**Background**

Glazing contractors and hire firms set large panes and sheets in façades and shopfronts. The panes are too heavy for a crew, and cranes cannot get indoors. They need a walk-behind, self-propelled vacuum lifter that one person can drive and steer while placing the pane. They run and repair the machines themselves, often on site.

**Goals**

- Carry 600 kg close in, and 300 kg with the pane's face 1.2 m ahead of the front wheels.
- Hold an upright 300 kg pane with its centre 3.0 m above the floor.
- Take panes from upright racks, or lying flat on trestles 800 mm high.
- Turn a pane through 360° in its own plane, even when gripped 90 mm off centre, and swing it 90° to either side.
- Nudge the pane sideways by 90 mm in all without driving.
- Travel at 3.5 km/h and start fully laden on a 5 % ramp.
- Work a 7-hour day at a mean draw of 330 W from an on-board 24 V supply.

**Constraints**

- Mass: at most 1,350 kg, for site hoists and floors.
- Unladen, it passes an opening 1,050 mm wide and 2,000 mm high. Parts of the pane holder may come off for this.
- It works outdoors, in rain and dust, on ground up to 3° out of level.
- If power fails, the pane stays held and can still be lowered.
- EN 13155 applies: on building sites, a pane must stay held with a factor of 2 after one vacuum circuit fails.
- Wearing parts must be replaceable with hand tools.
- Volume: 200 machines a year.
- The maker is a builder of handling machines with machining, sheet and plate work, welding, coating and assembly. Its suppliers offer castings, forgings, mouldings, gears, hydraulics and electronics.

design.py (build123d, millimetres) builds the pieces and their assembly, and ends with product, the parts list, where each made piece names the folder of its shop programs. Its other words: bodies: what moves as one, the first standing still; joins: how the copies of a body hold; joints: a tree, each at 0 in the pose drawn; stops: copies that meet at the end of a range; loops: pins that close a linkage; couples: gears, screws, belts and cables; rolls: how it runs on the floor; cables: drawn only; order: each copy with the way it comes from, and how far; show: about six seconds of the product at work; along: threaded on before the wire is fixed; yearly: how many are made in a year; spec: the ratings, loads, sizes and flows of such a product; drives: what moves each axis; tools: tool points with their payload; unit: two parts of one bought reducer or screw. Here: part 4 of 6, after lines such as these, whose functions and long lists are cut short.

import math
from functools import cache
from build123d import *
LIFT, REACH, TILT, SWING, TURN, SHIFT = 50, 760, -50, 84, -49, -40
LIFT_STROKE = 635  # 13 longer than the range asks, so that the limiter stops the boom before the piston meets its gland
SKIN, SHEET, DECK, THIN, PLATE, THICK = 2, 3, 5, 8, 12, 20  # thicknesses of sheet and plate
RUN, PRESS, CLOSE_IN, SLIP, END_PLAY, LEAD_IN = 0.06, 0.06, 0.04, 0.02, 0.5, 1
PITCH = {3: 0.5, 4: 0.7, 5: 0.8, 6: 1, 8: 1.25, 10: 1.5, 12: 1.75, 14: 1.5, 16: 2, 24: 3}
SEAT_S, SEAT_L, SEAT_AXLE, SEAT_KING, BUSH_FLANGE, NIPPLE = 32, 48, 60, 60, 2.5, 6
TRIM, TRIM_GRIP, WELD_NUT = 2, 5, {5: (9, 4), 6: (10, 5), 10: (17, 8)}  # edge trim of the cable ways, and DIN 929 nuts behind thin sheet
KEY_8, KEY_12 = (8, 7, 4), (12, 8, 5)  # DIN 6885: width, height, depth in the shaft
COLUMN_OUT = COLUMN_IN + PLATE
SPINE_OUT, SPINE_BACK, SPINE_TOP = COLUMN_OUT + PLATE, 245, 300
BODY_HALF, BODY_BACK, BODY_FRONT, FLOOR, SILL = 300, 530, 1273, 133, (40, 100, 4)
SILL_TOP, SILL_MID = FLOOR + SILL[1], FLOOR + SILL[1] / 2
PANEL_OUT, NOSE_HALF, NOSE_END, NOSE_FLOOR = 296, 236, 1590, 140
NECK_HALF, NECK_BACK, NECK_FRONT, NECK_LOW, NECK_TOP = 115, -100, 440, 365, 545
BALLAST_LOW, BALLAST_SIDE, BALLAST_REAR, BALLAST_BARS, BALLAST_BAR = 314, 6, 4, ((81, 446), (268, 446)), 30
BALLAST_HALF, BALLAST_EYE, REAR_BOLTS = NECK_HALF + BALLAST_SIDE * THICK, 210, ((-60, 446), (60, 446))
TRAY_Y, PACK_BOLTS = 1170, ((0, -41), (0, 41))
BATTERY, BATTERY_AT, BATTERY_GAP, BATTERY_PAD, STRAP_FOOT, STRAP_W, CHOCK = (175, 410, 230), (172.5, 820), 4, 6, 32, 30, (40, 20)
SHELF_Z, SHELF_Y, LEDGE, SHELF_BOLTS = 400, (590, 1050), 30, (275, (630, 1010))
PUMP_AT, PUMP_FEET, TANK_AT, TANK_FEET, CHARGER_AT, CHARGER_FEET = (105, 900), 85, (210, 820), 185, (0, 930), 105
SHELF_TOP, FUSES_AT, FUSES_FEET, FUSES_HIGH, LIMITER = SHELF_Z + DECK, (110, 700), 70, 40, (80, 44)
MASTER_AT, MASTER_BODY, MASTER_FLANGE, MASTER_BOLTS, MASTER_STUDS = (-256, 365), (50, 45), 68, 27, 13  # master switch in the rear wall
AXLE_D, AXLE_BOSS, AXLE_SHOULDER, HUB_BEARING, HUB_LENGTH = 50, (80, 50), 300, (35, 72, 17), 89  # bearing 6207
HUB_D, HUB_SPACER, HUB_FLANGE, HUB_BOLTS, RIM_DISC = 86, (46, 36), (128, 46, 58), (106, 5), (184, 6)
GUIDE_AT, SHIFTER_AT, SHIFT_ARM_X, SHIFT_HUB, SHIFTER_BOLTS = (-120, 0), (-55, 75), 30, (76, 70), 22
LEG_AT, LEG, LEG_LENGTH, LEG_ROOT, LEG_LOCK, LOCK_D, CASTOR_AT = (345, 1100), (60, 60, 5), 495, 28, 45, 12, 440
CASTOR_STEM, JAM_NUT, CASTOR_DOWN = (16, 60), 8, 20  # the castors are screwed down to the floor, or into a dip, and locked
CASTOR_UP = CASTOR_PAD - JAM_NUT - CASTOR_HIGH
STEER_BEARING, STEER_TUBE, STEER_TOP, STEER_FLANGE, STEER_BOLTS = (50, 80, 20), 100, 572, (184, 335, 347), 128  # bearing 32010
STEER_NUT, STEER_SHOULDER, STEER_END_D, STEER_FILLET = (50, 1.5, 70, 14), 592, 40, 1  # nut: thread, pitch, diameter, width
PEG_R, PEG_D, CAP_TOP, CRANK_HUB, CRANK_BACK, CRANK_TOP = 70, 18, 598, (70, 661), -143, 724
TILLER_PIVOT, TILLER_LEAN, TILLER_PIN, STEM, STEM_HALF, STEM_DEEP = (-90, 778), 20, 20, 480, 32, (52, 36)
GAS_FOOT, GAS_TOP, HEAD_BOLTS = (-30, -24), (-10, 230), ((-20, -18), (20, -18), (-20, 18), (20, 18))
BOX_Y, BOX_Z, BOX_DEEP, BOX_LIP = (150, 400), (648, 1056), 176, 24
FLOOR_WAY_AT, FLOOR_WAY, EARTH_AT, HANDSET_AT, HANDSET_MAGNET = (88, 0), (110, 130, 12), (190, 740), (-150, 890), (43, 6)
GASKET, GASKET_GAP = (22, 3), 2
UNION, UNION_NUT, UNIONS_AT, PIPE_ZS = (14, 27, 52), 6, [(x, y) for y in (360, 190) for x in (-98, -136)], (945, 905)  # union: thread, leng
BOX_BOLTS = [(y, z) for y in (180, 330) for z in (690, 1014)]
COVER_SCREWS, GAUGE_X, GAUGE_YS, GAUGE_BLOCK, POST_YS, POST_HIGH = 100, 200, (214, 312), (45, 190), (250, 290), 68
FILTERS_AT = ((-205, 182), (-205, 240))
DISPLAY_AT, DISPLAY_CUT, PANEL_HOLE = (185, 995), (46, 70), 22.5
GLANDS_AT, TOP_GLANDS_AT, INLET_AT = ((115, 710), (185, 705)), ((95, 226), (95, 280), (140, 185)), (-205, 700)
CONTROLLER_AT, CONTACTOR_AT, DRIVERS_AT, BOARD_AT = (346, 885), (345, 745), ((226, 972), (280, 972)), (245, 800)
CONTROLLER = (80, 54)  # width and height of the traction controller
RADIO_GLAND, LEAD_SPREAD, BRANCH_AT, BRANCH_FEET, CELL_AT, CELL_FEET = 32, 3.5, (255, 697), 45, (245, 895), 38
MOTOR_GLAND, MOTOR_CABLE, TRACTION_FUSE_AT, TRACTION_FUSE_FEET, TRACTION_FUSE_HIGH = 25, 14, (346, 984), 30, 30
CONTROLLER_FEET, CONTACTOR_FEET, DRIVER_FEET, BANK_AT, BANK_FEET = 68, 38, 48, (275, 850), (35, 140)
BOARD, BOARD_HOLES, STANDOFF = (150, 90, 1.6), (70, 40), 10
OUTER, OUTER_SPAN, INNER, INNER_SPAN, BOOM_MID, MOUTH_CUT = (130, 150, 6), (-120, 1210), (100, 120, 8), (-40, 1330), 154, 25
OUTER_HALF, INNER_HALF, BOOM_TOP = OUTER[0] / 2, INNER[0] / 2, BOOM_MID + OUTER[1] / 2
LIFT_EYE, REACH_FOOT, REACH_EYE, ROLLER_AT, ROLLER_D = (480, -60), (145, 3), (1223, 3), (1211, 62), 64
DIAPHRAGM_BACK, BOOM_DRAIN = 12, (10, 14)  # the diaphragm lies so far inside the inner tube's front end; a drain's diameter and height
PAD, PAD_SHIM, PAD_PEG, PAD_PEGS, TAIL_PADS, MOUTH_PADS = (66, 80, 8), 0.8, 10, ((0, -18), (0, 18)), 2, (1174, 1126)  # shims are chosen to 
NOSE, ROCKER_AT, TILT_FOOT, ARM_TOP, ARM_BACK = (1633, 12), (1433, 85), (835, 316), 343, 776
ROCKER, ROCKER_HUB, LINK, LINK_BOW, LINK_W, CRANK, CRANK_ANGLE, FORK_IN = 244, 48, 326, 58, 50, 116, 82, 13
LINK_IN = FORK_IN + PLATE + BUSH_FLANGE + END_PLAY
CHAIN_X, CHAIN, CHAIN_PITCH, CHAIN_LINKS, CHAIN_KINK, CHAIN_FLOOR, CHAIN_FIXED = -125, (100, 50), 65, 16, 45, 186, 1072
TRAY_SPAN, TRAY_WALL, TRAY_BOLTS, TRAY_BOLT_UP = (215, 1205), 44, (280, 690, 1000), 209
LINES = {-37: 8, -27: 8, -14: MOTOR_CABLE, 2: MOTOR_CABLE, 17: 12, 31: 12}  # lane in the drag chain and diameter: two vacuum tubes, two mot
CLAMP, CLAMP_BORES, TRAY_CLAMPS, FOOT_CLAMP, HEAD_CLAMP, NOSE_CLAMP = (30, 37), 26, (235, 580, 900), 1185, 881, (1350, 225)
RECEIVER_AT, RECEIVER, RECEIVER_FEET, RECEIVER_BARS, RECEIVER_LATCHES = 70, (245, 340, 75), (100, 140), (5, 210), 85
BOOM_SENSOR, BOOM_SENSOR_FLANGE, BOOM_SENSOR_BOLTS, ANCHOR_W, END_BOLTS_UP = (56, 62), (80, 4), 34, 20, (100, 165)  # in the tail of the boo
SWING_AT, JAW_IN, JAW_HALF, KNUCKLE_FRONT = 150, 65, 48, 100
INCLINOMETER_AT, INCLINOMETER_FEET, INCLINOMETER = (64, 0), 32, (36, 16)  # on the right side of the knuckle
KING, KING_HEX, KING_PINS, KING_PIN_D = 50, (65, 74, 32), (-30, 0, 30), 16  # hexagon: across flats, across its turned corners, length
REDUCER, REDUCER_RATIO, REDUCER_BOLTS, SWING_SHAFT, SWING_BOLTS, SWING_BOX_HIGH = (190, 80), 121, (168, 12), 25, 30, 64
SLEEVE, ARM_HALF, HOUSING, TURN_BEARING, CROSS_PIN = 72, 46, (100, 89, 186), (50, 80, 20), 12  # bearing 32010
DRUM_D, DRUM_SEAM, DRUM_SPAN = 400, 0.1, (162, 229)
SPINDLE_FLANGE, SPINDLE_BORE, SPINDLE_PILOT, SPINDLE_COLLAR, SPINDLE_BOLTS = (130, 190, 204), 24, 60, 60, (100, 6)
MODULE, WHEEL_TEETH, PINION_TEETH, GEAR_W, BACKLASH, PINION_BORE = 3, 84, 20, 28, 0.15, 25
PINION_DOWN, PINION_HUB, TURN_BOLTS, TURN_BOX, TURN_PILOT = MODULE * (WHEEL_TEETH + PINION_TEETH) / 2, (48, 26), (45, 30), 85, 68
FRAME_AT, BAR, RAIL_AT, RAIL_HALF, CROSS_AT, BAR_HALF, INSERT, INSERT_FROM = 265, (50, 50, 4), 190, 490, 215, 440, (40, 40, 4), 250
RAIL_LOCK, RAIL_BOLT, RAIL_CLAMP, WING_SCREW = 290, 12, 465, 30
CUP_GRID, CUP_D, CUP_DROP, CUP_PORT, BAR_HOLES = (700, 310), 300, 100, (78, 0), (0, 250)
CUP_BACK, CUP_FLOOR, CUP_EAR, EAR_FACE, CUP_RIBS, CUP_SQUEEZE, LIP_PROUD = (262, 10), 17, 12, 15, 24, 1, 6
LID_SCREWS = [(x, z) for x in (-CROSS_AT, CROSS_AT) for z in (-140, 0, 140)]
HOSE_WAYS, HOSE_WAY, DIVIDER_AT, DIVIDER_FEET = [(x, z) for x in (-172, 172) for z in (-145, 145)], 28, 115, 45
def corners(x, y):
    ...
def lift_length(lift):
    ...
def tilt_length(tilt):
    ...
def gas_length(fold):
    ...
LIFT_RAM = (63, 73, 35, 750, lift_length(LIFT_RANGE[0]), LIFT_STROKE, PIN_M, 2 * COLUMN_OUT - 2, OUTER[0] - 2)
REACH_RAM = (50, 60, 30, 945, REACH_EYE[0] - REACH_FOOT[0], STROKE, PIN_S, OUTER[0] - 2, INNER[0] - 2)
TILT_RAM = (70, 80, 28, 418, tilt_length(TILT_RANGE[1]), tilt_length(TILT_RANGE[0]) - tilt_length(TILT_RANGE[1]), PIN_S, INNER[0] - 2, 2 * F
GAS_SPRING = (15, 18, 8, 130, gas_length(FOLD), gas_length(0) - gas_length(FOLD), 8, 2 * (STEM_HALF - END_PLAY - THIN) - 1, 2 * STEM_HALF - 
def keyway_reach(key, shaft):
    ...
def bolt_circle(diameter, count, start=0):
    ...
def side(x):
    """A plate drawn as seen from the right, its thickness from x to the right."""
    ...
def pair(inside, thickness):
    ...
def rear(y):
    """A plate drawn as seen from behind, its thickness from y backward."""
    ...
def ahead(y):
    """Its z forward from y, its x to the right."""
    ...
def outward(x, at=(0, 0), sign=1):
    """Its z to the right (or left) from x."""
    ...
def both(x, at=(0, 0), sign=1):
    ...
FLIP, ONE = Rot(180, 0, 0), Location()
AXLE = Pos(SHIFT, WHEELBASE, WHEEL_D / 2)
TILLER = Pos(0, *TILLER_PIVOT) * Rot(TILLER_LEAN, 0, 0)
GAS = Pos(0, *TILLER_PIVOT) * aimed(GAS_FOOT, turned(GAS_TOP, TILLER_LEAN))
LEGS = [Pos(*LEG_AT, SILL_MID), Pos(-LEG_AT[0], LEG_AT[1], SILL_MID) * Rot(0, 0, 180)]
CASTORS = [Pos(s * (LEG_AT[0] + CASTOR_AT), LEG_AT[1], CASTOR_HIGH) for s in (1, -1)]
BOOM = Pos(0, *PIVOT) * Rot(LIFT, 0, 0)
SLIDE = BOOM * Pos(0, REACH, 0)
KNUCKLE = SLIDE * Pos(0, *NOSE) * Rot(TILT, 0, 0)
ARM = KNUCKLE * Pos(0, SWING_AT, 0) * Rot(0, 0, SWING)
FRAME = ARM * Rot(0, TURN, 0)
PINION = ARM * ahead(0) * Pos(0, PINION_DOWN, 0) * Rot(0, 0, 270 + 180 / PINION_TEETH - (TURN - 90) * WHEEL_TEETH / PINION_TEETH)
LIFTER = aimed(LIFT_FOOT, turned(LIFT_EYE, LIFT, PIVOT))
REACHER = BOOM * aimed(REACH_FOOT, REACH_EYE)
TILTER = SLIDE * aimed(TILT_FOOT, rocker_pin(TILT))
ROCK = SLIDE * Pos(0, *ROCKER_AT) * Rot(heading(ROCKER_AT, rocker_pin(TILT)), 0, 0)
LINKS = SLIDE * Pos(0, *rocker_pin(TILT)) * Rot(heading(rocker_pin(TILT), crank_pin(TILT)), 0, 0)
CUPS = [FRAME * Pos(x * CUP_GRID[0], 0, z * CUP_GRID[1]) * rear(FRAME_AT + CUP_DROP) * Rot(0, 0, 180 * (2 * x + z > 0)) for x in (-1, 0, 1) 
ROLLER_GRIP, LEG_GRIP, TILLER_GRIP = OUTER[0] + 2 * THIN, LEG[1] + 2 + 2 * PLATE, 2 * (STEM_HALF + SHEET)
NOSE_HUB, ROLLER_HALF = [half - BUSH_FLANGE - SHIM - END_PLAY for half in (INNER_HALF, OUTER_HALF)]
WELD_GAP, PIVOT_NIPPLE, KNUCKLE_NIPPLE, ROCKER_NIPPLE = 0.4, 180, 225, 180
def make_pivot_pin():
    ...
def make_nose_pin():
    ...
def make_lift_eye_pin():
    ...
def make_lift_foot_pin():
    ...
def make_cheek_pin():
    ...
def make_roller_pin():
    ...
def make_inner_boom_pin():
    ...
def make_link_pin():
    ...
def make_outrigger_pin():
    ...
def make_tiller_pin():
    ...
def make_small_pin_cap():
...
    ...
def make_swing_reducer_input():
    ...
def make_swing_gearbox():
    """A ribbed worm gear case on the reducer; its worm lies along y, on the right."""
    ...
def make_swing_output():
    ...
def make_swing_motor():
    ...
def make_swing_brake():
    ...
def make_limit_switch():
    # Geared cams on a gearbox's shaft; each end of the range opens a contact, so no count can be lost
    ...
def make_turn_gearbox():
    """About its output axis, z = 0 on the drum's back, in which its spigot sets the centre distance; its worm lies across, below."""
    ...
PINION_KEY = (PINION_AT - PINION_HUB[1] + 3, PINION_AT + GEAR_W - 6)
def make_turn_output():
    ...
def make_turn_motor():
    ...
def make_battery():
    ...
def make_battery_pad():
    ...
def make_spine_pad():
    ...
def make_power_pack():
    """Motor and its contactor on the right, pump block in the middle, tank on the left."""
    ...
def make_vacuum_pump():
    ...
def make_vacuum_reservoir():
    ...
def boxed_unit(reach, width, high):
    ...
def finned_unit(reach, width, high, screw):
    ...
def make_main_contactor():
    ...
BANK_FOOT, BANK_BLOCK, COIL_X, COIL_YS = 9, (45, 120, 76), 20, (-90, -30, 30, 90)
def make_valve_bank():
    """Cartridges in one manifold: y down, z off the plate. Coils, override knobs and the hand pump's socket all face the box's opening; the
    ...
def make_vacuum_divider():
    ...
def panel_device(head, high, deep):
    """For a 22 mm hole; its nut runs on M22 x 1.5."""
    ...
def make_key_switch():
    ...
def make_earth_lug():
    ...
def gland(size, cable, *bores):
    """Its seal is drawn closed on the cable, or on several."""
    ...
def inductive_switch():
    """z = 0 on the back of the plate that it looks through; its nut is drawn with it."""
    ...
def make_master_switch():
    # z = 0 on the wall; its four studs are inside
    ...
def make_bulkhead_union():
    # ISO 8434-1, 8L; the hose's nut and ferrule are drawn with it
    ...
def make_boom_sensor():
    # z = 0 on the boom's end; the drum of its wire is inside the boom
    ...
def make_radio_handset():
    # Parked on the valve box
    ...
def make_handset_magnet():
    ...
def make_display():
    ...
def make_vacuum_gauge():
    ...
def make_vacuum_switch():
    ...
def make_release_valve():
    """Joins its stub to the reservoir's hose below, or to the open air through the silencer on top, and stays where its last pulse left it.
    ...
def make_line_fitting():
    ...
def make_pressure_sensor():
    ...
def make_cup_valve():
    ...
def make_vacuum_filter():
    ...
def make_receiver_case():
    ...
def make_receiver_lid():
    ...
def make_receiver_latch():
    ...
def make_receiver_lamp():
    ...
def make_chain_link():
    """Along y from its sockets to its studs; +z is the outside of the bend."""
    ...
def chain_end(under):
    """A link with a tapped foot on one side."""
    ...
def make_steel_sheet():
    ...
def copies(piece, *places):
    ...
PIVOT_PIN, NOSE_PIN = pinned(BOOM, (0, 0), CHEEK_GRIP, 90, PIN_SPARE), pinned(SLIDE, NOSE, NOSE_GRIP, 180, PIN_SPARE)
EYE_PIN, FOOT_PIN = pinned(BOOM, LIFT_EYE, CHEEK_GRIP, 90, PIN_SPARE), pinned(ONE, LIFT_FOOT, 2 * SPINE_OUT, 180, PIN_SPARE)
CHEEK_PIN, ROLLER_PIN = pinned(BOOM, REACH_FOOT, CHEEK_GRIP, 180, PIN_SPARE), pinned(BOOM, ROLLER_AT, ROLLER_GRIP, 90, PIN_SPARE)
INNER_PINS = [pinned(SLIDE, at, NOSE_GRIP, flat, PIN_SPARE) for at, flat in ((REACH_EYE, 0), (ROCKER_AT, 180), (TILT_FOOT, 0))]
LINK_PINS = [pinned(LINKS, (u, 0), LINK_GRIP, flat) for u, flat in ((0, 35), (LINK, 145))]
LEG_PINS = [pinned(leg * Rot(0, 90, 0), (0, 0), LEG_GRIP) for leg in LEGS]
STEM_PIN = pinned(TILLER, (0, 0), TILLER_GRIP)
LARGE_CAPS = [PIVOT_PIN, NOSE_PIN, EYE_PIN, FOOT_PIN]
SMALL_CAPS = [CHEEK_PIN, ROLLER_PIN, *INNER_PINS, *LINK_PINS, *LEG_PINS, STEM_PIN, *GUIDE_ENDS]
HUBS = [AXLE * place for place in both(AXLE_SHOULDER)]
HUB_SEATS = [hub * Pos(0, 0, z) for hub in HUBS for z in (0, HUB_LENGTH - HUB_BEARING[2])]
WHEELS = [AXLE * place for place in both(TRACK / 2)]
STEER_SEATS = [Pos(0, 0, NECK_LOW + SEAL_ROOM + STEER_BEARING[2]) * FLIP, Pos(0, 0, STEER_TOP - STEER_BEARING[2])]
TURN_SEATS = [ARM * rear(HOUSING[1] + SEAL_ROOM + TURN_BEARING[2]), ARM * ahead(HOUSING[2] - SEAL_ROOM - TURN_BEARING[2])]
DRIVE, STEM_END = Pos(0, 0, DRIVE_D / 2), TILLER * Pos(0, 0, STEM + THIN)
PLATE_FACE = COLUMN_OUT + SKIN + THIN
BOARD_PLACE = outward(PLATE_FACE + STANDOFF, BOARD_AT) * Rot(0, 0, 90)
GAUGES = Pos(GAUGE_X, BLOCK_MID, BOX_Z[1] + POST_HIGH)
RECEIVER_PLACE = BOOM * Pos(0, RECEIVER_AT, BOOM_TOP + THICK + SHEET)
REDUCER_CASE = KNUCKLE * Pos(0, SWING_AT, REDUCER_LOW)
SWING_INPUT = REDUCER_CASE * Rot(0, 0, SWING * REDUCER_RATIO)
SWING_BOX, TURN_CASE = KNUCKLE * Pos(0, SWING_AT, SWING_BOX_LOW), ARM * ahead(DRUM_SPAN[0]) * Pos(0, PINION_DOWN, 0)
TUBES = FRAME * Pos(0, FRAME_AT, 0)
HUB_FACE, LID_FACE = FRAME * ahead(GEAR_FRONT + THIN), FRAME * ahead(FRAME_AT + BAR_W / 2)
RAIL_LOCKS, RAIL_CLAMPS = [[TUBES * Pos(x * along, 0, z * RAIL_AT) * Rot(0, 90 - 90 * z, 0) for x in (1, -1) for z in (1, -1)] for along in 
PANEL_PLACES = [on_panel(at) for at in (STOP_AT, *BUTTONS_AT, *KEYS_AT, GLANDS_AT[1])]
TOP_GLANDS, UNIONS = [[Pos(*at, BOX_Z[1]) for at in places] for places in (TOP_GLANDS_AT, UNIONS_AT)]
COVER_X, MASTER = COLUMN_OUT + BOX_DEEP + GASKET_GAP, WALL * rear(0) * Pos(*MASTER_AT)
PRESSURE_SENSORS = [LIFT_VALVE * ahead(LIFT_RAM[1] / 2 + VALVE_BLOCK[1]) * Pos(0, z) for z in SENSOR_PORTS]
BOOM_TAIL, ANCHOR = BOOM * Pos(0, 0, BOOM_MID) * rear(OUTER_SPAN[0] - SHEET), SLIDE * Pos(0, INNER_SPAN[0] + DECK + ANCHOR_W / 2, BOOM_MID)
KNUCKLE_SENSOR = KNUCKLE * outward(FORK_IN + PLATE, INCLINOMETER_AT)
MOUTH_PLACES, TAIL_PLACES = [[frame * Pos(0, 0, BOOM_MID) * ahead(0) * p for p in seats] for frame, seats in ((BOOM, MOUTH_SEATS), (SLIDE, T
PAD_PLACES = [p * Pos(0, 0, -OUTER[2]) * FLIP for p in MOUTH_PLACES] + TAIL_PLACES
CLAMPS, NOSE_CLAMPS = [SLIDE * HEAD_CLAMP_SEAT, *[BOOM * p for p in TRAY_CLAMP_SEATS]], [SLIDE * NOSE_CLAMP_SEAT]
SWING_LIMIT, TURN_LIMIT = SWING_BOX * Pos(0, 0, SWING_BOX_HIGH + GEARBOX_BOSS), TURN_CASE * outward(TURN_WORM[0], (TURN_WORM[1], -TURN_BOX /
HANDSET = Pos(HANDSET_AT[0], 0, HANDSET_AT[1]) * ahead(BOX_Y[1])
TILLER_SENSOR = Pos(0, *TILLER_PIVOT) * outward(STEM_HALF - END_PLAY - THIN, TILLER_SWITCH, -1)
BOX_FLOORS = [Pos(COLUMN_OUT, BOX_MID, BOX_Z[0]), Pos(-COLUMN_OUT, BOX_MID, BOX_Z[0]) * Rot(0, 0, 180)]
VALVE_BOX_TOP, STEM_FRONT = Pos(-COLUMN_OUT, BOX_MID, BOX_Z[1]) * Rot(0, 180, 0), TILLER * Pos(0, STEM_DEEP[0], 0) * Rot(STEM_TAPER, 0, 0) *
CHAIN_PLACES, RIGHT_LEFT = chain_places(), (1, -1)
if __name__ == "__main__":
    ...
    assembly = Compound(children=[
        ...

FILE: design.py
        *copies(make_rear_ballast(), *[rear(NECK_BACK - k * THICK) for k in range(BALLAST_REAR)]),  # Rear ballast
        *copies(sunk_screw(12, 100), *[rear(NECK_BACK - BALLAST_REAR * THICK) * Pos(*at) for at in REAR_BOLTS]),  # Rear ballast screw
        *copies(make_lifting_eye(), *[Pos(s * (NECK_HALF + (k + 0.5) * THICK), BALLAST_EYE, NECK_TOP) * Rot(0, 0, 90) for k in range(BALLAST_SIDE) for s in RIGHT_LEFT],
                *[Pos(0, NECK_BACK - (k + 0.5) * THICK, NECK_TOP) for k in range(BALLAST_REAR)]),  # Lifting eye

        AXLE * outward(0) * make_axle(),  # Axle-1
        AXLE * side(SHIFT_ARM_X - PLATE / 2) * make_shift_arm(),  # Shift arm-1
        AXLE * outward(SHIFT_ARM_X - SHIFT_HUB[1] / 2) * make_shift_hub(),  # Shift hub-1
        AXLE * Pos(SHIFT_ARM_X + 22, 0, -35) * dowel(CROSS_PIN, 70),  # Axle cross pin-1
        outward(0, from_axle(GUIDE_AT)) * make_guide_bar(),  # Guide bar-1
        outward(PLATE - NOSE_HALF, from_axle(SHIFTER_AT)) * make_shift_barrel(),  # Shift cylinder barrel-1
        AXLE * outward(SHIFT_ARM_X - PLATE / 2, SHIFTER_AT) * make_shift_rod(),  # Shift cylinder rod-1
        AXLE * outward(SHIFT_ARM_X + PLATE / 2, SHIFTER_AT) * nut(16),  # Shift rod nut-1
        *copies(button_screw(8, 25), *[outward(-NOSE_HALF, at, -1) for at in SHIFTER_SCREWS]),  # Shift cylinder screw
        *copies(make_wheel_hub(), *HUBS),  # Wheel hub
        *copies(bearing_rings(HUB_BEARING, False)[0], *HUB_SEATS),  # Hub bearing inner ring
        *copies(bearing_rings(HUB_BEARING, False)[1], *HUB_SEATS),  # Hub bearing outer ring
        *copies(make_hub_spacer(), *[hub * Pos(0, 0, HUB_BEARING[2]) for hub in HUBS]),  # Hub spacer
        *copies(ring(44, 25, 4), *[hub * Pos(0, 0, HUB_LENGTH) for hub in HUBS]),  # Axle washer
        *copies(nut(24), *[hub * Pos(0, 0, HUB_LENGTH + 4) for hub in HUBS]),  # Axle nut
        *copies(make_front_tyre(), *WHEELS),  # Front tyre
        *copies(make_front_rim(), *WHEELS),  # Front rim
        *copies(cap_screw(10, 20), *[wheel * Pos(*at, RIM_FACE + RIM_DISC[1]) for wheel in WHEELS for at in bolt_circle(*HUB_BOLTS)]),  # Wheel screw

        *copies(make_outrigger_tube(), *[leg * outward(0) for leg in LEGS]),  # Outrigger tube
        *copies(make_outrigger_sleeve(), *[leg * Pos(0, 0, -LEG[1] / 2) for leg in LEGS]),  # Outrigger sleeve
        *copies(make_outrigger_cap(), *[leg * outward(LEG_LENGTH) for leg in LEGS]),  # Outrigger cap
        *copies(make_castor_pad(), *[castor * Pos(0, 0, CASTOR_UP + JAM_NUT) for castor in CASTORS]),  # Castor pad
        *copies(plain_nut(CASTOR_STEM[0], HEX[16][0], JAM_NUT), *[castor * Pos(0, 0, CASTOR_UP) for castor in CASTORS]),  # Castor nut
        *copies(make_castor_stem(), *CASTORS),  # Castor stem
        *copies(make_castor_fork(), *CASTORS),  # Castor fork
        *copies(make_castor_wheel(), *[castor * outward(0, CASTOR_AXLE) for castor in CASTORS]),  # Castor wheel
        *copies(make_outrigger_pin(), *[p[0] for p in LEG_PINS]),  # Outrigger pin
        *copies(make_lock_pin(), *[leg * Pos(LEG_LOCK, 0, LEG_GRIP / 2) for leg in LEGS]),  # Lock pin

        DRIVE * make_drive_motor(),  # Drive motor-1
        DRIVE * outward(-52, sign=-1) * make_drive_brake(),  # Drive brake-1
        DRIVE * outward(0) * make_drive_hub(),  # Drive hub-1
        DRIVE * outward(0) * make_drive_tyre(),  # Drive tyre-1
        ONE * make_steering_spindle(),  # Steering spindle-1
        Pos(0, 0, STEER_FLANGE[1]) * make_steering_flange(),  # Steering flange-1
        *copies(cap_screw(10, 25), *[Pos(*at, STEER_FLANGE[2]) for at in STEER_SCREWS]),  # Drive unit screw
        Pos(0, PEG_R, STEER_FLANGE[1]) * make_steering_peg(),  # Steering peg-1
        *copies(bearing_rings(STEER_BEARING, True)[0], *STEER_SEATS),  # Steering bearing inner ring
        *copies(bearing_rings(STEER_BEARING, True)[1], *STEER_SEATS),  # Steering bearing outer ring
        Pos(0, 0, NECK_LOW) * shaft_seal(STEER_COLLAR, STEER_BEARING[1]),  # Steering seal-1
        Pos(0, 0, STEER_TOP) * slotted_nut(STEER_NUT[0], *STEER_NUT[2:]),  # Steering nut-1
        Pos(0, 0, STEER_SHOULDER) * make_steering_cap(),  # Steering cap-1
        ONE * parallel_key(KEY_12, STEER_END_D, *STEER_KEY),  # Steering key-1
        Pos(0, 0, CAP_TOP) * make_crank_hub(),  # Crank hub-1
        *copies(make_crank_side(), *pair(CRANK_HUB[0] / 2, THIN)),  # Crank side
        ONE * make_crank_top(),  # Crank top-1
        *copies(make_tiller_lug(), *[Pos(0, *TILLER_PIVOT) * p for p in pair(STEM_HALF - END_PLAY - THIN, THIN)]),  # Tiller lug
        TILLER_SENSOR * inductive_switch(),  # Tiller switch-1
        *copies(make_stem_side(), *[TILLER * p for p in pair(STEM_HALF, SHEET)]),  # Stem side
        STEM_FRONT * make_stem_front(),  # Stem front-1
        STEM_FRONT * Pos(0, STEM_WAY) * edge_trim(STEM_WINDOW),  # Stem edge trim-1
        TILLER * Pos(0, -STEM_DEEP[0], 0) * Rot(-STEM_TAPER, 0, 0) * rear(SHEET) * make_stem_back(),  # Stem back-1
        TILLER * Pos(0, 0, STEM) * make_stem_top(),  # Stem top-1
        STEM_PIN[0] * make_tiller_pin(),  # Tiller pin-1
        GAS * ram_barrel(GAS_SPRING),  # Gas spring tube-1
        GAS * Pos(0, 0, gas_length(0)) * ram_rod(GAS_SPRING),  # Gas spring rod-1
        TILLER * outward(TILLER_GRIP / 2, GAS_TOP) * shoulder_screw(GAS_SPRING[6], TILLER_GRIP),  # Gas spring bolt-1
        TILLER * outward(-TILLER_GRIP / 2, GAS_TOP, -1) * nut(6),  # Gas spring nut-1
        Pos(0, *TILLER_PIVOT) * outward(END_PLAY - STEM_HALF, GAS_FOOT) * make_gas_spring_dowel(),  # Gas spring dowel-1
        STEM_END * head_shell(Keep.BOTTOM),  # Tiller head grip-1
        STEM_END * head_shell(Keep.TOP),  # Tiller head cover-1
        STEM_END * make_belly_button(),  # Belly button-1
        *copies(cap_screw(6, 16), *[STEM_END * Pos(*at, 8) for at in HEAD_BOLTS]),  # Tiller head screw

        *copies(make_battery(), *[Pos(s * BATTERY_AT[0], BATTERY_AT[1], FLOOR) for s in RIGHT_LEFT]),  # Battery
        *copies(make_battery_strap(), *[Pos(s * BATTERY_AT[0], BATTERY_AT[1], FLOOR + THIN) for s in RIGHT_LEFT]),  # Battery strap
        *copies(make_battery_pad(), *[Pos(s * BATTERY_AT[0], BATTERY_AT[1], FLOOR + THIN + STRAP_HIGH) for s in RIGHT_LEFT]),  # Battery pad
        *copies(make_spine_pad(), *both(SPINE_OUT, (BATTERY_AT[1] - 20, SILL_MID))),  # Spine pad
        *copies(cap_screw(6, 10), *[Pos(*at, FLOOR + THIN + SHEET) for at in STRAP_SCREWS]),  # Strap screw
        Pos(0, TRAY_Y, SILL_TOP + THIN) * make_power_pack(),  # Power pack-1
        *copies(cap_screw(10, 25), *[Pos(x, TRAY_Y + y, SILL_TOP) * FLIP for x, y in PACK_BOLTS]),  # Power pack screw
        Pos(0, 0, SHELF_Z) * make_shelf(),  # Shelf-1
        *copies(cap_screw(5, 10), *[Pos(*at, SHELF_TOP) for at in SHELF_SCREWS]),  # Shelf screw
        *copies(make_vacuum_pump(), *[Pos(s * PUMP_AT[0], PUMP_AT[1], SHELF_TOP) for s in RIGHT_LEFT]),  # Vacuum pump
        *copies(make_vacuum_reservoir(), *[Pos(s * TANK_AT[0], TANK_AT[1], SHELF_TOP) for s in RIGHT_LEFT]),  # Vacuum reservoir
        Pos(*CHARGER_AT, SHELF_TOP) * finned_unit(CHARGER_FEET, 110, 65, 5),  # Charger-1
        Pos(*FUSES_AT, SHELF_TOP) * boxed_unit(FUSES_FEET, 46, FUSES_HIGH),  # Fuse box-1
        Pos(-FUSES_AT[0], FUSES_AT[1], SHELF_TOP) * boxed_unit(FUSES_FEET, *LIMITER),  # Load limiter-1
        MASTER * make_master_switch(),  # Master switch-1
        *copies(button_screw(4, 10), *[MASTER * Pos(*at, 4) for at in corners(MASTER_BOLTS, MASTER_BOLTS)]),  # Master switch screw
        *copies(cap_screw(5, 8), *[Pos(*at, SHELF_TOP + SHEET) for at in UNIT_SCREWS]),  # Unit screw

        Pos(COLUMN_OUT, 0, 0) * make_control_box(),  # Control box-1
        Pos(-COLUMN_OUT, 0, 0) * make_valve_box(),  # Valve box-1
        *copies(make_box_floor(), *BOX_FLOORS),  # Box floor
        *copies(edge_trim(FLOOR_WAY), *[floor * Pos(*FLOOR_WAY_AT) for floor in BOX_FLOORS]),  # Floor edge trim
        Pos(COLUMN_OUT, BOX_MID, BOX_Z[1]) * FLIP * make_control_box_top(),  # Control box top-1
        VALVE_BOX_TOP * make_valve_box_top(),  # Valve box top-1
        *copies(make_box_cover(), *pair(COVER_X, SKIN)),  # Box cover
        *copies(make_cover_gasket(), *pair(COVER_X - GASKET[1], GASKET[1])),  # Cover gasket
        *copies(button_screw(5, 12), *[outward(COVER_X + SKIN, at) for at in COVER_SCREWS_AT]),  # Cover screw
        *copies(make_thumb_screw(), *[outward(-COVER_X - SKIN, at, -1) for at in COVER_SCREWS_AT]),  # Cover thumb screw
        *copies(weld_nut(5), *[p for at in COVER_SCREWS_AT for p in both(COLUMN_OUT + BOX_DEEP - SHEET, at, -1)]),  # Cover nut
        side(COLUMN_OUT + SKIN) * make_control_plate(),  # Control plate-1
        side(-PLATE_FACE) * make_valve_plate(),  # Valve plate-1
        *copies(cap_screw(8, 20), *[p for at in BOX_BOLTS for p in both(PLATE_FACE, at)]),  # Box screw
        outward(PLATE_FACE, CONTROLLER_AT) * finned_unit(CONTROLLER_FEET, *CONTROLLER, 5),  # Traction controller-1
        outward(PLATE_FACE, CONTACTOR_AT) * make_main_contactor(),  # Main contactor-1
        *copies(finned_unit(DRIVER_FEET, 50, 32, 5), *[outward(PLATE_FACE, at) for at in DRIVERS_AT]),  # Head motor driver
        outward(PLATE_FACE, BRANCH_AT) * Rot(0, 0, 90) * boxed_unit(BRANCH_FEET, 34, 35),  # Branch fuse block-1
        outward(PLATE_FACE, CELL_AT) * Rot(0, 0, 90) * boxed_unit(CELL_FEET, 30, 22),  # Alarm cell-1
        outward(PLATE_FACE, TRACTION_FUSE_AT) * Rot(0, 0, 90) * boxed_unit(TRACTION_FUSE_FEET, 30, TRACTION_FUSE_HIGH),  # Traction fuse-1
        *copies(cap_screw(5, 10), *[outward(PLATE_FACE + SHEET, at) for at in GEAR_SCREWS]),  # Control gear screw
        *copies(make_standoff(), *[outward(PLATE_FACE, at) for at in BOARD_SCREWS]),  # Standoff
        BOARD_PLACE * make_valve_driver_board(),  # Valve driver board-1
        *copies(cap_screw(3, 6), *[outward(PLATE_FACE + STANDOFF + BOARD[2], at) for at in BOARD_SCREWS]),  # Board screw
        outward(-PLATE_FACE, BANK_AT, -1) * make_valve_bank(),  # Valve bank-1
        *copies(cap_screw(6, 16), *[outward(-PLATE_FACE - BANK_FOOT, at, -1) for at in BANK_SCREWS]),  # Valve bank screw
        outward(-PLATE_FACE, EARTH_AT, -1) * Rot(0, 0, 180) * make_earth_lug(),  # Earth lug-1
        outward(-PLATE_FACE - 1.5, EARTH_AT, -1) * button_screw(6, 8),  # Earth screw-1
        on_panel(DISPLAY_AT) * make_display(),  # Display-1
        PANEL_PLACES[0] * panel_device(40, 32, 36),  # Emergency stop button-1
        *copies(panel_device(30, 14, 30), *PANEL_PLACES[1:3]),  # Release button
        *copies(make_key_switch(), *PANEL_PLACES[3:5]),  # Key switch
        PANEL_PLACES[5] * panel_device(34, 12, 30),  # Vacuum alarm-1
        PANEL_PLACES[6] * gland(22, 9),  # Cable gland-1
        *copies(gland(MOTOR_GLAND, MOTOR_CABLE), *TOP_GLANDS[:2]),  # Motor cable gland
        *copies(ring(MOTOR_GLAND + 8, MOTOR_GLAND, 6), *[p * Pos(0, 0, -SHEET) * FLIP for p in TOP_GLANDS[:2]]),  # Motor gland nut
        TOP_GLANDS[2] * gland(22, 4, *corners(LEAD_SPREAD, LEAD_SPREAD)),  # Lead gland-1
        *copies(make_bulkhead_union(), *UNIONS),  # Bulkhead union
        *copies(plain_nut(UNION[0], 19, UNION_NUT), *[p * Pos(0, 0, -SHEET) * FLIP for p in UNIONS]),  # Union lock nut
        on_panel(GLANDS_AT[0]) * gland(RADIO_GLAND, 22),  # Radio cable gland-1
        on_panel(GLANDS_AT[0]) * Pos(0, 0, -SKIN) * FLIP * ring(RADIO_GLAND + 9, RADIO_GLAND, 6),  # Radio gland nut-1
        HANDSET * make_handset_magnet(),  # Handset magnet-1
        HANDSET * Pos(0, 0, HANDSET_MAGNET[1]) * make_radio_handset(),  # Radio handset-1
        on_panel(INLET_AT) * panel_device(34, 18, 26),  # Charging inlet-1
        *copies(ring(29, 22, 6), *[p * Pos(0, 0, -SKIN) * FLIP for p in (*PANEL_PLACES, on_panel(INLET_AT))], TOP_GLANDS[2] * Pos(0, 0, -SHEET) * FLIP),  # Panel nut
        Pos(GAUGE_X, sum(POST_YS) / 2, BOX_Z[1]) * make_gauge_post(),  # Gauge post-1
        GAUGES * make_gauge_block(),  # Gauge block-1
        *copies(cap_screw(6, 12), *[Pos(GAUGE_X - 35, y, BOX_Z[1] + SHEET) for y in POST_YS], *[Pos(GAUGE_X + 6, y, BOX_Z[1] + POST_HIGH - SHEET) * FLIP for y in POST_YS]),  # Gauge post screw
        *copies(make_vacuum_gauge(), *[GAUGES * Pos(0, y - BLOCK_MID, GAUGE_BLOCK[0]) for y in GAUGE_YS]),  # Vacuum gauge
        *copies(make_vacuum_switch(), *[GAUGES * Pos(0, 0, GAUGE_BLOCK[0] / 2) * Rot(0, 0, a) * rear(-GAUGE_BLOCK[1] / 2) for a in (0, 180)]),  # Vacuum switch
        *copies(make_release_valve(), *[GAUGES * outward(-GAUGE_BLOCK[0] / 2, (y - BLOCK_MID, GAUGE_BLOCK[0] / 2), -1) for y in GAUGE_YS]),  # Release valve
        *copies(make_line_fitting(), *[GAUGES * Pos(0, y - BLOCK_MID, 0) * FLIP for y in CUP_LINE_YS]),  # Line fitting
        *copies(make_vacuum_filter(), *[Pos(*at, BOX_Z[1]) * Rot(0, 0, 180 * k) for k, at in enumerate(FILTERS_AT)]),  # Vacuum filter
        *copies(cap_screw(6, 10), *[Pos(*at, BOX_Z[1] - SHEET) * FLIP for at in FILTERS_AT]),  # Filter screw

        LIFTER * ram_barrel(LIFT_RAM),  # Lift cylinder barrel-1
        LIFTER * Pos(0, 0, lift_length(LIFT)) * ram_rod(LIFT_RAM),  # Lift cylinder rod-1
        LIFT_VALVE * holding_valve(LIFT_RAM),  # Lift holding valve-1
        *copies(make_pressure_sensor(), *PRESSURE_SENSORS),  # Pressure sensor
        *copies(cap_screw(6, 50), *[barrel * p for barrel, ram in zip((LIFTER, REACHER, TILTER), VALVE_SEATS) for p in valve_screws(ram, VALVE_BLOCK[1])]),  # Valve screw
        FOOT_PIN[0] * make_lift_foot_pin(),  # Lift foot pin-1
        EYE_PIN[0] * make_lift_eye_pin(),  # Lift eye pin-1
        PIVOT_PIN[0] * make_pivot_pin(),  # Pivot pin-1
        BOOM * Pos(0, 0, BOOM_MID) * ahead(0) * make_outer_tube(),  # Outer tube-1
        BOOM * Pos(0, 0, BOOM_MID) * rear(OUTER_SPAN[0]) * make_boom_end(),  # Boom end-1
        *copies(button_screw(6, 10), *[BOOM_TAIL * Pos(*at) for at in END_SCREWS]),  # Boom end screw
        BOOM_TAIL * make_boom_sensor(),  # Boom sensor-1
        *copies(button_screw(4, 10), *[BOOM_TAIL * Pos(*at, BOOM_SENSOR_FLANGE[1]) for at in corners(BOOM_SENSOR_BOLTS, BOOM_SENSOR_BOLTS)]),  # Boom sensor screw
        *copies(make_boom_cheek(), *[BOOM * p for p in pair(OUTER_HALF, PLATE)]),  # Boom cheek
        *copies(make_lift_lug(), *[BOOM * p for p in pair(OUTER_HALF, PLATE)]),  # Lift lug
        BOOM * make_collar(),  # Collar-1
        *copies(make_roller_ear(), *[BOOM * p for p in pair(OUTER_HALF, THIN)]),  # Roller ear
        *copies(make_receiver_bar(), *[BOOM * Pos(0, u, BOOM_TOP) for u in RECEIVER_BARS]),  # Receiver bar
        RECEIVER_PLACE * Pos(0, 0, -SHEET) * make_receiver_plate(),  # Receiver plate-1
        RECEIVER_PLACE * make_receiver_case(),  # Receiver case-1
        RECEIVER_PLACE * make_receiver_lid(),  # Receiver lid-1
        RECEIVER_PLACE * Pos(-88, 10, RECEIVER[2] + 32) * make_receiver_lamp(),  # Receiver lamp-1
        *copies(make_receiver_latch(), *[RECEIVER_PLACE * outward(RECEIVER[0] / 2 - 3, (s * RECEIVER_LATCHES, RECEIVER[2] - 8)) for s in RIGHT_LEFT]),  # Receiver latch
        *copies(cap_screw(6, 10), *[RECEIVER_PLACE * Pos(*at, -SHEET) * FLIP for at in corners(*RECEIVER_FEET)]),  # Receiver screw
        BOOM * make_chain_tray(),  # Chain tray-1
        *copies(button_screw(6, 10), *[BOOM * outward(-OUTER_HALF - SHEET, (u, TRAY_BOLT_UP), -1) for u in TRAY_BOLTS]),  # Tray screw
        CHAIN_PLACES[0] * chain_end(1),  # Chain fixed end-1
        *copies(make_chain_link(), *CHAIN_PLACES[1:-1]),  # Chain link
        CHAIN_PLACES[-1] * chain_end(-1),  # Chain moving end-1
        *copies(button_screw(6, 10), *[BOOM * Pos(*at, CHAIN_FLOOR - SHEET) * FLIP for at in CHAIN_SCREWS]),  # Chain foot screw
        *copies(button_screw(6, 16), *[SLIDE * Pos(*at, ARM_TOP) * FLIP for at in CHAIN_TOP_SCREWS]),  # Chain head screw
        BOOM * outward(0, ROLLER_AT) * make_roller(),  # Roller-1
        ROLLER_PIN[0] * make_roller_pin(),  # Roller pin-1
        *copies(make_pad_shim(), *PAD_PLACES),  # Pad shim

        *copies(make_wear_pad(), *[p * Pos(0, 0, PAD_SHIM) for p in PAD_PLACES]),  # Wear pad
        *copies(button_screw(PAD_PEG, 20), *[p * Pos(0, 0, THIN) for p in pegs(MOUTH_PLACES[:2])]),  # Pad screw
        *copies(button_screw(PAD_PEG, 12), *pegs(MOUTH_PLACES[2:])),  # Top pad screw
        *copies(hose_clamp(*LINES), *CLAMPS[:3]),  # Hose clamp
        *copies(hose_clamp(*LINES), *CLAMPS[3:]),  # Tray clamp
        *copies(hose_clamp(*HEAD_LINES), *NOSE_CLAMPS),  # Nose clamp
        *copies(cap_screw(5, 40), *[p * Pos(0, 0, CLAMP[1]) for p in clamp_holes(CLAMPS) + clamp_holes(NOSE_CLAMPS, HEAD_LINES)]),  # Hose clamp screw
        REACHER * ram_barrel(REACH_RAM),  # Telescope cylinder barrel-1
        REACHER * Pos(0, 0, REACH_RAM[4] + REACH) * ram_rod(REACH_RAM),  # Telescope cylinder rod-1
        REACH_VALVE * holding_valve(REACH_RAM),  # Telescope holding valve-1
        CHEEK_PIN[0] * make_cheek_pin(),  # Cheek pin-1

        SLIDE * Pos(0, 0, BOOM_MID) * ahead(0) * make_inner_tube(),  # Inner tube-1
        SLIDE * Pos(0, INNER_SPAN[1] - DIAPHRAGM_BACK, BOOM_MID - WELD_GAP / 2) * Rot(-INNER_CUT, 0, 0) * rear(THIN / 2) * make_boom_diaphragm(),  # Boom diaphragm-1
        ANCHOR * Pos(0, 0, -DECK / 2) * make_wire_anchor(),  # Wire anchor-1
        *copies(set_screw(PAD_PEG, 16), *[p * Pos(0, 0, -INNER[2] - 1) * FLIP for p in pegs(TAIL_PLACES)]),  # Tail pad screw
        *copies(make_nose_plate(), *[SLIDE * p for p in pair(INNER_HALF, PLATE)]),  # Nose plate
        SLIDE * Pos(0, 0, ARM_TOP) * make_chain_bracket(),  # Chain bracket-1
        *copies(make_inner_boom_pin(), *[p[0] for p in INNER_PINS]),  # Inner boom pin
        NOSE_PIN[0] * make_nose_pin(),  # Nose pin-1
        TILTER * ram_barrel(TILT_RAM),  # Tilt cylinder barrel-1
        TILTER * Pos(0, 0, tilt_length(TILT)) * ram_rod(TILT_RAM),  # Tilt cylinder rod-1
        TILT_VALVE * holding_valve(TILT_RAM),  # Tilt holding valve-1
        *copies(make_rocker_plate(), *[ROCK * p for p in pair(FORK_IN, PLATE)]),  # Rocker plate
        ROCK * outward(-NOSE_HUB) * make_rocker_hub(),  # Rocker hub-1
        *copies(make_curved_link(), *[LINKS * p for p in pair(LINK_IN, PLATE)]),  # Curved link
        *copies(make_link_pin(), *[p[0] for p in LINK_PINS]),  # Link pin
        *copies(make_large_pin_cap(), *[p[1] for p in LARGE_CAPS]),  # Large pin cap
        *copies(make_small_pin_cap(), *[p[1] for p in SMALL_CAPS]),  # Small pin cap
        *copies(button_screw(10, 20), *[p[2] for p in LARGE_CAPS + SMALL_CAPS]),  # Pin screw

        *copies(make_knuckle_side(), *[KNUCKLE * p for p in pair(FORK_IN, PLATE)]),  # Knuckle side
        KNUCKLE * outward(-NOSE_HUB) * make_knuckle_hub(),  # Knuckle hub-1
        KNUCKLE * rear(KNUCKLE_FRONT) * make_knuckle_web(),  # Knuckle web-1
        KNUCKLE_SENSOR * boxed_unit(INCLINOMETER_FEET, *INCLINOMETER),  # Inclinometer-1
        *copies(cap_screw(5, 10), *[KNUCKLE_SENSOR * Pos(*at, SHEET) for at in feet((0, 0), INCLINOMETER_FEET)]),  # Inclinometer screw
        KNUCKLE * Pos(0, SWING_AT, JAW_IN) * make_upper_knuckle_plate(),  # Upper knuckle plate-1
        KNUCKLE * Pos(0, SWING_AT, -JAW_IN - THICK) * make_lower_knuckle_plate(),  # Lower knuckle plate-1
        REDUCER_CASE * make_swing_reducer_case(),  # Swing reducer case-1
        ARM * Pos(0, 0, REDUCER_LOW) * make_swing_reducer_output(),  # Swing reducer output-1
        SWING_INPUT * make_swing_reducer_input(),  # Swing reducer input-1
        *copies(cap_screw(10, 80), *[SWING_BOX * Pos(*at, -REDUCER_SEAT) for at in REDUCER_SCREWS]),  # Swing reducer screw
        SWING_INPUT * parallel_key(KEY_8, SWING_SHAFT, *SWING_KEY),  # Swing key-1
        SWING_BOX * make_swing_gearbox(),  # Swing gearbox-1
        SWING_BOX * ahead(SWING_WORM[1]) * Pos(SWING_WORM[0], -SWING_BOX_HIGH / 2) * make_swing_motor(),  # Swing motor-1
        SWING_BOX * rear(SWING_BOX_BACK) * Pos(SWING_WORM[0], SWING_BOX_HIGH / 2) * make_swing_brake(),  # Swing brake-1
        SWING_LIMIT * make_limit_switch(),  # Swing limit switch-1
        SWING_INPUT * Pos(0, 0, REDUCER[1]) * make_swing_output(),  # Swing output-1
        *copies(cap_screw(8, 80), *[SWING_BOX * Pos(*at, SWING_BOX_HIGH) for at in SWING_SCREWS]),  # Swing gearbox screw
        ARM * make_king_pin(),  # King pin-1
        *copies(dowel(KING_PIN_D, 70), *[ARM * outward(-35, (0, z)) for z in KING_PINS]),  # King cross pin
        ARM * make_swing_sleeve(),  # Swing sleeve-1
        *copies(make_swing_arm_plate(), ARM * Pos(0, 0, HOUSING[0] / 2), ARM * Pos(0, 0, -HOUSING[0] / 2 - THIN)),  # Swing arm plate
        ARM * ahead(HOUSING[1]) * make_spindle_housing(),  # Spindle housing-1
        ARM * ahead(DRUM_SPAN[0]) * make_drum_back(),  # Drum back-1
        ARM * ahead(DRUM_SPAN[0]) * make_drum_rim(),  # Drum rim-1
        *copies(bearing_rings(TURN_BEARING, True)[0], *TURN_SEATS),  # Spindle bearing inner ring
        *copies(bearing_rings(TURN_BEARING, True)[1], *TURN_SEATS),  # Spindle bearing outer ring
        *copies(shaft_seal(SPINDLE_COLLAR, TURN_BEARING[1]), ARM * ahead(HOUSING[1]), ARM * rear(HOUSING[2])),  # Spindle seal
        TURN_CASE * make_turn_gearbox(),  # Rotation gearbox-1
        TURN_CASE * outward(-78, (TURN_WORM[1], -TURN_BOX / 2 - 6), -1) * make_turn_motor(),  # Rotation motor-1
        TURN_LIMIT * make_limit_switch(),  # Rotation limit switch-1
        *copies(cap_screw(8, 100), *[TURN_CASE * Pos(*at, -TURN_BOX) * FLIP for at in corners(*TURN_BOLTS)]),  # Rotation gearbox screw
        PINION * make_turn_output(),  # Rotation output-1
        PINION * parallel_key(KEY_8, PINION_BORE, *PINION_KEY),  # Pinion key-1
        PINION * Pos(0, 0, PINION_AT) * make_pinion(),  # Pinion-1
        PINION * outward(keyway_reach(KEY_8, PINION_BORE) - 0.3 + 8, (0, PINION_AT - PINION_HUB[1] / 2)) * set_screw(6, 8),  # Pinion set screw-1

        FRAME * ahead(0) * make_rotation_spindle(),  # Rotation spindle-1
        FRAME * ahead(HOUSING[1]) * FLIP * slotted_nut(SPINDLE_THREAD[0], 65, 10),  # Spindle nut-1
        FRAME * ahead(HOUSING[1]) * make_seal_sleeve(),  # Seal sleeve-1
        FRAME * ahead(SPINDLE_FLANGE[2]) * make_gear_wheel(),  # Gear wheel-1
        FRAME * ahead(GEAR_FRONT) * make_hub_plate(),  # Hub plate-1
        *copies(grommet(HOSE_WAY, THIN, HOSE_WAY - 6), *[HUB_FACE * Pos(*at, -THIN / 2) for at in HOSE_WAYS]),  # Hose grommet
        *copies(cap_screw(12, 50), *[HUB_FACE * Pos(*at) for at in bolt_circle(*SPINDLE_BOLTS)]),  # Frame screw
        *copies(make_frame_rail(), *[TUBES * Pos(0, 0, s * RAIL_AT) * Rot(0, 90 * s, 0) for s in RIGHT_LEFT]),  # Frame rail
        *copies(make_cross_tube(), *[TUBES * Pos(s * CROSS_AT, 0, 0) for s in RIGHT_LEFT]),  # Cross tube
        *copies(make_middle_bar(), TUBES, TUBES * Rot(0, 180, 0)),  # Middle bar
        *copies(make_end_bar(), *[TUBES * Pos(s * CUP_GRID[0], 0, 0) for s in RIGHT_LEFT]),  # End bar
        *copies(make_rail_insert(), *[TUBES * Pos(0, 0, z * RAIL_AT) * Rot(0, 90 * x, 0) for x in RIGHT_LEFT for z in (1, -1)]),  # Rail insert
        *copies(make_bar_cap(), *[TUBES * Pos(x * CUP_GRID[0], 0, 0) * f * Pos(0, 0, BAR_HALF) for x in (0, 1, -1) for f in (ONE, FLIP)]),  # Bar cap
        *copies(make_cup_sleeve(), *[cup * outward(-BAR_W / 2, (0, CUP_DROP)) for cup in CUPS]),  # Cup sleeve
        *copies(weld_nut(10), *[p * FLIP * Pos(0, 0, BAR_W / 2) for p in RAIL_CLAMPS]),  # Rail clamp nut
        *copies(make_wing_screw(), *[p * FLIP * Pos(0, 0, INSERT[0] / 2) for p in RAIL_CLAMPS]),  # Rail clamp screw
        *copies(shoulder_screw(RAIL_BOLT, BAR_W), *[p * Pos(0, 0, BAR_W / 2) for p in RAIL_LOCKS]),  # Rail bolt
        *copies(nut(10), *[p * FLIP * Pos(0, 0, BAR_W / 2) for p in RAIL_LOCKS]),  # Rail nut
        *copies(make_vacuum_divider(), *[HUB_FACE * Pos(s * DIVIDER_AT, 0) for s in RIGHT_LEFT]),  # Vacuum divider
        *copies(cap_screw(5, 10), *[HUB_FACE * Pos(*at, SHEET) for at in DIVIDER_SCREWS]),  # Divider screw
        LID_FACE * make_frame_lid(),  # Frame lid-1
        *copies(button_screw(4, 8), *[LID_FACE * Pos(*at, SKIN) for at in LID_SCREWS]),  # Lid screw
        *copies(make_cup_back(), *CUPS),  # Cup back
        *copies(make_cup_seal(), *CUPS),  # Cup seal
        *copies(make_cup_valve(), *[cup * Pos(*CUP_PORT, CUP_FLOOR + CUP_BACK[1] + 5) for cup in CUPS]),  # Cup valve
        *copies(hex_bolt(12, 90), *[cup * outward(-BAR_W / 2 - CUP_EAR, (0, CUP_DROP), -1) for cup in CUPS]),  # Cup bolt
        *copies(nut(12), *[cup * outward(BAR_W / 2 + CUP_EAR, (0, CUP_DROP)) for cup in CUPS]),  # Cup nut
        FRAME * ahead(FRAME_AT + CUP_DROP - CUP_SQUEEZE) * make_steel_sheet(),  # Steel sheet-1
    ])


# ---------------------------------------------------------------- pieces
BLUE, BLACK, ZINC = "#1c7fe0 paint", "#2a2a2c paint", "zinc steel"
S355, S235, ALLOY = "structural steel S355", "mild steel S235", "alloy steel 42CrMo4"


def made(material, finish, names):
    return {name: {"folder": name.lower().replace(" ", "_"), "material": material, "finish": finish} for name in names.split(", ")}


def standard(sizes, extra="", **more):
    return {name: {"bought": size + extra, **more} for size, names in sizes.items() for name in names.split(", ")}


def unit(name, finish, grams, *threads, **more):
    return {"bought": name, "finish": finish, "grams": grams, **({"threads": list(threads)} if threads else {}), **more}


def thread(male, size, start, end, pitch=None):
    return {"male": male, "d": size, "pitch": pitch or PITCH[size], "from": list(start), "to": list(end)}


def stub(size, length, pitch=None):
    return thread(True, size, (0, 0, 0), (0, 0, -length), pitch)


def tapped(size, places, start, end):
    return [thread(False, size, (*at, start), (*at, end)) for at in places]


def bearing(name, title, grams):
    return {f"{name} inner ring": unit(title, "steel", round(0.45 * grams)), f"{name} outer ring": unit(title, "steel", round(0.55 * grams))}


def cylinder(name, ram, title, barrel, piston):
    seats = [thread(False, 6, top.position, low.position) for top, low in zip(valve_screws(ram, VALVE_PAD), valve_screws(ram, VALVE_PAD - 10))]
    face = ram[1] / 2 + VALVE_BLOCK[1]
    port = [thread(False, PORT_THREAD[0], (0, face, z), (0, face - PORT_THREAD[1], z)) for z in SENSOR_PORTS if ram is LIFT_RAM]
    return {f"{name} cylinder barrel": unit(title, BLACK, barrel, *seats), f"{name} cylinder rod": unit(title, "chrome", piston), f"{name} holding valve": unit(title, "aluminium", 900, *port)}


DRIVE_UNIT = "drive wheel unit 310 x 100, 110 N m at the wheel: motor 24 V 900 W with speed encoder, planetary gearbox 30:1, spring brake"
HANDSET_UNIT = "radio handset with twelve two-step buttons, a stop button and a pot magnet"
SWING_UNIT = "worm gear motor 24 V 300 W, brushless with Hall encoder, worm gearbox 50:1, spring brake 2 N m and geared cam limit switch with potentiometer"
REDUCER_UNIT = "cycloidal reducer 121:1, size 100, 2500 N m in short duty, 5000 momentary, with hexagon socket"
TURN_UNIT = "worm gear motor 24 V 250 W, brushless with Hall encoder, spur stage and self-locking worm gearbox 600:1, and geared cam limit switch"
SHIFT_UNIT, GAS_UNIT = "hydraulic cylinder 32/20 x 100, flange mounted, 180 bar", "gas spring 8/18, 800 N"
CASTOR_UNIT, WHEEL_UNIT = "swivel castor 100 with M16 x 60 stem of class 8.8, 400 kg", "solid rubber wheel 375 x 110 on a steel rim"
CHAIN_UNIT = "drag chain 42 x 84, pitch 65, with end links on steel inserts"
HEAD_UNIT, RADIO_UNIT = "tiller head with throttle, horn and belly switch", "radio receiver 24 V, 13 relays on two commons and a monitored stop relay, with aerial and rubber mounts"

PIECES = {
    **made(S355, BLUE, "Column side, Column back, Column front, Pivot boss, Spine, Neck deck, Neck floor, Neck side, Neck back, Steering tube, Bulkhead, Right nose side, Left nose side, "
           "Axle boss, Pack tray, Outrigger lug, Outrigger stop, Outrigger tube, Castor pad, Crank hub, Crank side, Tiller lug, Outer tube, Boom cheek, Lift lug, Roller ear, Receiver bar, "
           "Rocker plate, Rocker hub, Knuckle side, Knuckle hub, Knuckle web, Upper knuckle plate, Lower knuckle plate, Swing sleeve, Swing arm plate, "
           "Spindle housing, Drum back, Hub plate, Frame rail, Cross tube, Middle bar, End bar, Rail insert, Shift arm, Shift hub, Steering spindle, Steering flange, Steering peg, Battery chock, "
           "Outrigger sleeve"),
    **made("wear steel 450 HB", BLUE, "Curved link"),
    **made(S235, BLUE, "Side sill, Rear sill, Floor, Rear wall, Slot cover, Side panel, Nose front, Shelf ledge, Outrigger cap, Crank top, Boom end, Collar, Receiver plate, Drum rim, Bar cap, Frame lid, "
           "Cup sleeve, Pin keeper"),
    **made(S235, BLACK, "Hood top, Right shoulder, Left shoulder, Hood lip, Hood step, Hood skirt, Hood stop, Side ballast, Rear ballast, Steering cap, Stem side, Stem front, Stem back, Stem top, "
           "Control box, Valve box, Box floor, Control box top, Valve box top, Box cover, Gauge post, Chain tray, Shelf, Battery strap, Scoop floor, Scoop side, Wire anchor"),
    **made(S355, BLACK, "Inner tube, Nose plate, Chain bracket"),
    **made(S235, ZINC, "Small pin cap, Large pin cap, Clamp washer, Ballast bar, Hub spacer, Valve plate"),
    **made("steel C45", ZINC, "Wheel hub, Roller"),
    **made("steel C45", "blackened steel", "Seal sleeve"),
    **made("galvanised steel DX51D", ZINC, "Pad shim"),
    **made(ALLOY, ZINC, "Pivot pin, Nose pin, Lift eye pin, Lift foot pin, Cheek pin, Roller pin, Inner boom pin, Link pin, Outrigger pin, Tiller pin, King pin"),
    **made(ALLOY, "blackened steel", "Rotation spindle, Gear wheel, Pinion"),
    **made(ALLOY, "chrome", "Axle, Guide bar"),
    **made(ALLOY, ZINC, "Gas spring dowel"),
    **made("phosphor bronze", "bronze", "Large bush"),
    **made("acetal (POM)", "white plastic", "Wear pad"),
    **made("aluminium 5052-H32", "aluminium", "Control plate"),
    **made("aluminium 6061-T6", "aluminium", "Gauge block"),
    **made("aluminium A356", "aluminium", "Cup back"),
    **made("rubber EPDM", "black rubber", "Cup seal"),
    **made("FR4", "green", "Valve driver board"),
    **made(S355, BLACK, "Boom diaphragm"),
    **standard({"ISO7380 M6x8": "Earth screw", "ISO7380 M6x10": "Chain foot screw", "ISO7380 M6x16": "Chain head screw",
                "ISO7380 M8x25": "Shift cylinder screw", "ISO4762 M3x6": "Board screw", "ISO4762 M6x16": "Tiller head screw, Valve bank screw", "ISO4762 M6x50": "Valve screw",
                "ISO4762 M8x20": "Box screw", "ISO4762 M8x80": "Swing gearbox screw", "ISO4762 M10x80": "Swing reducer screw",
                "ISO4762 M12x50": "Frame screw", "ISO4017 M12x90": "Cup bolt", "ISO7040 M6": "Gas spring nut", "ISO7040 M10": "Rail nut",
                "ISO7040 M12": "Cup nut", "ISO7040 M16": "Shift rod nut", "ISO4035 M16": "Castor nut", "ISO7089 M24": "Axle washer"}),
    # These are bought with a locking patch on their threads.
    **standard({"ISO7380 M4x10": "Master switch screw, Boom sensor screw", "ISO7380 M6x10": "Tray screw, Boom end screw", "ISO7380 M10x12": "Top pad screw", "ISO7380 M10x20": "Pin screw, Pad screw",
                "ISO4762 M5x8": "Unit screw", "ISO4762 M5x10": "Control gear screw, Divider screw, Shelf screw, Inclinometer screw", "ISO4762 M6x10": "Strap screw, Filter screw, Receiver screw",
                "ISO4762 M6x12": "Gauge post screw", "ISO4762 M10x20": "Wheel screw", "ISO4762 M10x25": "Drive unit screw, Power pack screw",
                "ISO4762 M5x40": "Hose clamp screw", "ISO4762 M8x100": "Rotation gearbox screw", "ISO4026 M6x8": "Pinion set screw", "ISO4026 M10x16": "Tail pad screw"}, " with thread lock"),
    **standard({"ISO7380 M4x8": "Lid screw", "ISO7380 M5x12": "Cover screw", "ISO7380 M6x16": "Hood screw", "ISO4762 M12x30": "Clamp screw"}, " with thread lock", finish=ZINC),
    "Cover thumb screw": unit("knurled thumb screw DIN 464 M5 x 12", "blackened steel", 16, stub(5, 12)),
    "Hood pad": unit("self-adhesive closed-cell foam washer 20 x 3", "black foam", 0.2, material="foam"),
    "Ballast hanger": unit("grooved pin ISO 8740 20 x 100", "blackened steel", 245),
    "Axle cross pin": unit("grooved pin ISO 8740 12 x 70", "steel", 62),
    "King cross pin": unit("grooved pin ISO 8740 16 x 70", "steel", 110),
    **{name: unit(f"weld nut DIN 929 M{size}", "steel", grams, thread(False, size, (0, 0, 0), (0, 0, WELD_NUT[size][1])), material=S235) for name, size, grams in (("Cover nut", 5, 2), ("Weld nut", 6, 3), ("Rail clamp nut", 10, 10))},
    **{f"{name} edge trim": unit("rubber edge trim for 3 mm sheet, cut to length as a grommet", "black rubber", grams, material="rubber EPDM")
       for name, grams in (("Wall", 15), ("Floor", 18), ("Stem", 5))},
    "Hose grommet": unit("rubber grommet 22 x 28 for 8 mm plate", "black rubber", 4, material="rubber EPDM"),
    "Sill grommet": unit("rubber grommet 5 x 10 for 4 mm plate", "black rubber", 1, material="rubber EPDM"),
    "Grease nipple": unit("grease nipple DIN 71412 M6", ZINC, 3, stub(NIPPLE, 6)),
    **{f"{name} bush": unit(f"flanged bronze bush {sizes}, self-lubricating with graphite plugs", "bronze", grams, material="phosphor bronze")
       for name, sizes, grams in (("Small", "25 x 32 x 14.5", 50), ("King", "50 x 60 x 22.5", 180), ("Axle", "50 x 60 x 32.5", 250))},
    "Large shim": unit("shim ring DIN 988 40 x 50 x 1", "steel", 6),
    "Large cap shim": unit("shim ring DIN 988 30 x 42 x 1", "steel", 5),
    **{name: unit("shim ring DIN 988 25 x 35 x 1", "steel", 4) for name in ("Small shim", "Small cap shim")},
    "Steering seal": unit("shaft seal DIN 3760 60 x 80 x 8", "black rubber", 25, material="rubber NBR"),
    "Spindle seal": unit("shaft seal DIN 3760 60 x 80 x 8", "black rubber", 25, material="rubber NBR"),
    "Lock pin": unit("ball lock pin 12 x 90 with push button", "steel", 130),
    "Rail bolt": unit("shoulder screw ISO 7379 12 x 50, M10", "blackened steel", 68, thread(True, 10, (0, 0, -BAR_W), (0, 0, -BAR_W - SHOULDER_SCREW[RAIL_BOLT][3]))),
    "Rail clamp screw": unit("wing screw DIN 316 M10 x 30 with thread lock", "blackened steel", 50, thread(True, 10, (0, 0, WING_SCREW), (0, 0, 0))),
    "Hose clamp": unit("aluminium hose clamp for six lines", "aluminium", 220),
    "Tray clamp": unit("polypropylene hose clamp for six lines", "black plastic", 75),
    "Nose clamp": unit("aluminium hose clamp for four lines", "aluminium", 160),
    "Cover gasket": unit("self-adhesive closed-cell foam strip 22 x 3", "black foam", 12, material="foam"),
    "Earth lug": unit("earth ring terminal M6, serrated", "brass", 2),
    "Rear ballast screw": {"bought": "ISO10642 M12x100", "finish": "blackened steel"},
    **bearing("Hub bearing", "sealed ball bearing 6207-2RS", 290),
    **bearing("Steering bearing", "taper roller bearing 32010", 370),
    **bearing("Spindle bearing", "taper roller bearing 32010", 370),
    "Gas spring bolt": unit("shoulder screw ISO 7379 8 x 70, M6", "blackened steel", 35, thread(True, 6, (0, 0, -TILLER_GRIP), (0, 0, -TILLER_GRIP - 11))),
    "Axle nut": unit("lock nut DIN 985 M24 with nylon insert", ZINC, 100, thread(False, 24, (0, 0, 0), (0, 0, HEX[24][2]))),
    "Battery pad": unit("self-adhesive foam strip 30 x 6", "black foam", 22, material="foam"),
    "Spine pad": unit("self-adhesive foam strip 30 x 16", "black foam", 16, material="foam"),
    "Steering nut": unit("lock nut KMK 10, M50 x 1.5", "steel", 200, thread(False, STEER_NUT[0], (0, 0, 0), (0, 0, STEER_NUT[3]), STEER_NUT[1])),
    "Steering key": unit("parallel key DIN 6885 12 x 8 x 45", "steel", 32),
    "Swing key": unit("parallel key DIN 6885 8 x 7 x 45", "steel", 19),
    "Pinion key": unit("parallel key DIN 6885 8 x 7 x 45", "steel", 19),
    "Spindle nut": unit("lock nut KMK 9, M45 x 1.5", "steel", 120, thread(False, SPINDLE_THREAD[0], (0, 0, 0), (0, 0, 10), SPINDLE_THREAD[1])),
    "Lifting eye": unit("eye bolt DIN 580 M8", "blackened steel", 60, stub(8, 13)),
    "Outrigger buffer": unit("rubber buffer 15 x 15 with M4 stud", "black rubber", 6, stub(4, 10)),
    "Standoff": unit("hexagon standoff M3 x 10, male and female", "brass", 2, stub(3, 6), thread(False, 3, (0, 0, STANDOFF), (0, 0, STANDOFF - 7))),
    **cylinder("Lift", LIFT_RAM, f"hydraulic cylinder 63/35 x {LIFT_STROKE} with self-lubricating eyes and counterbalance valve, 180 bar", 9500, 7000),
    **cylinder("Telescope", REACH_RAM, "hydraulic cylinder 50/30 x 760 with self-lubricating eyes, double counterbalance valve and port relief, 180 bar", 8200, 6200),
    **cylinder("Tilt", TILT_RAM, "hydraulic cylinder 70/28 x 326 with self-lubricating eyes and double counterbalance valve, 180 bar", 6200, 3400),
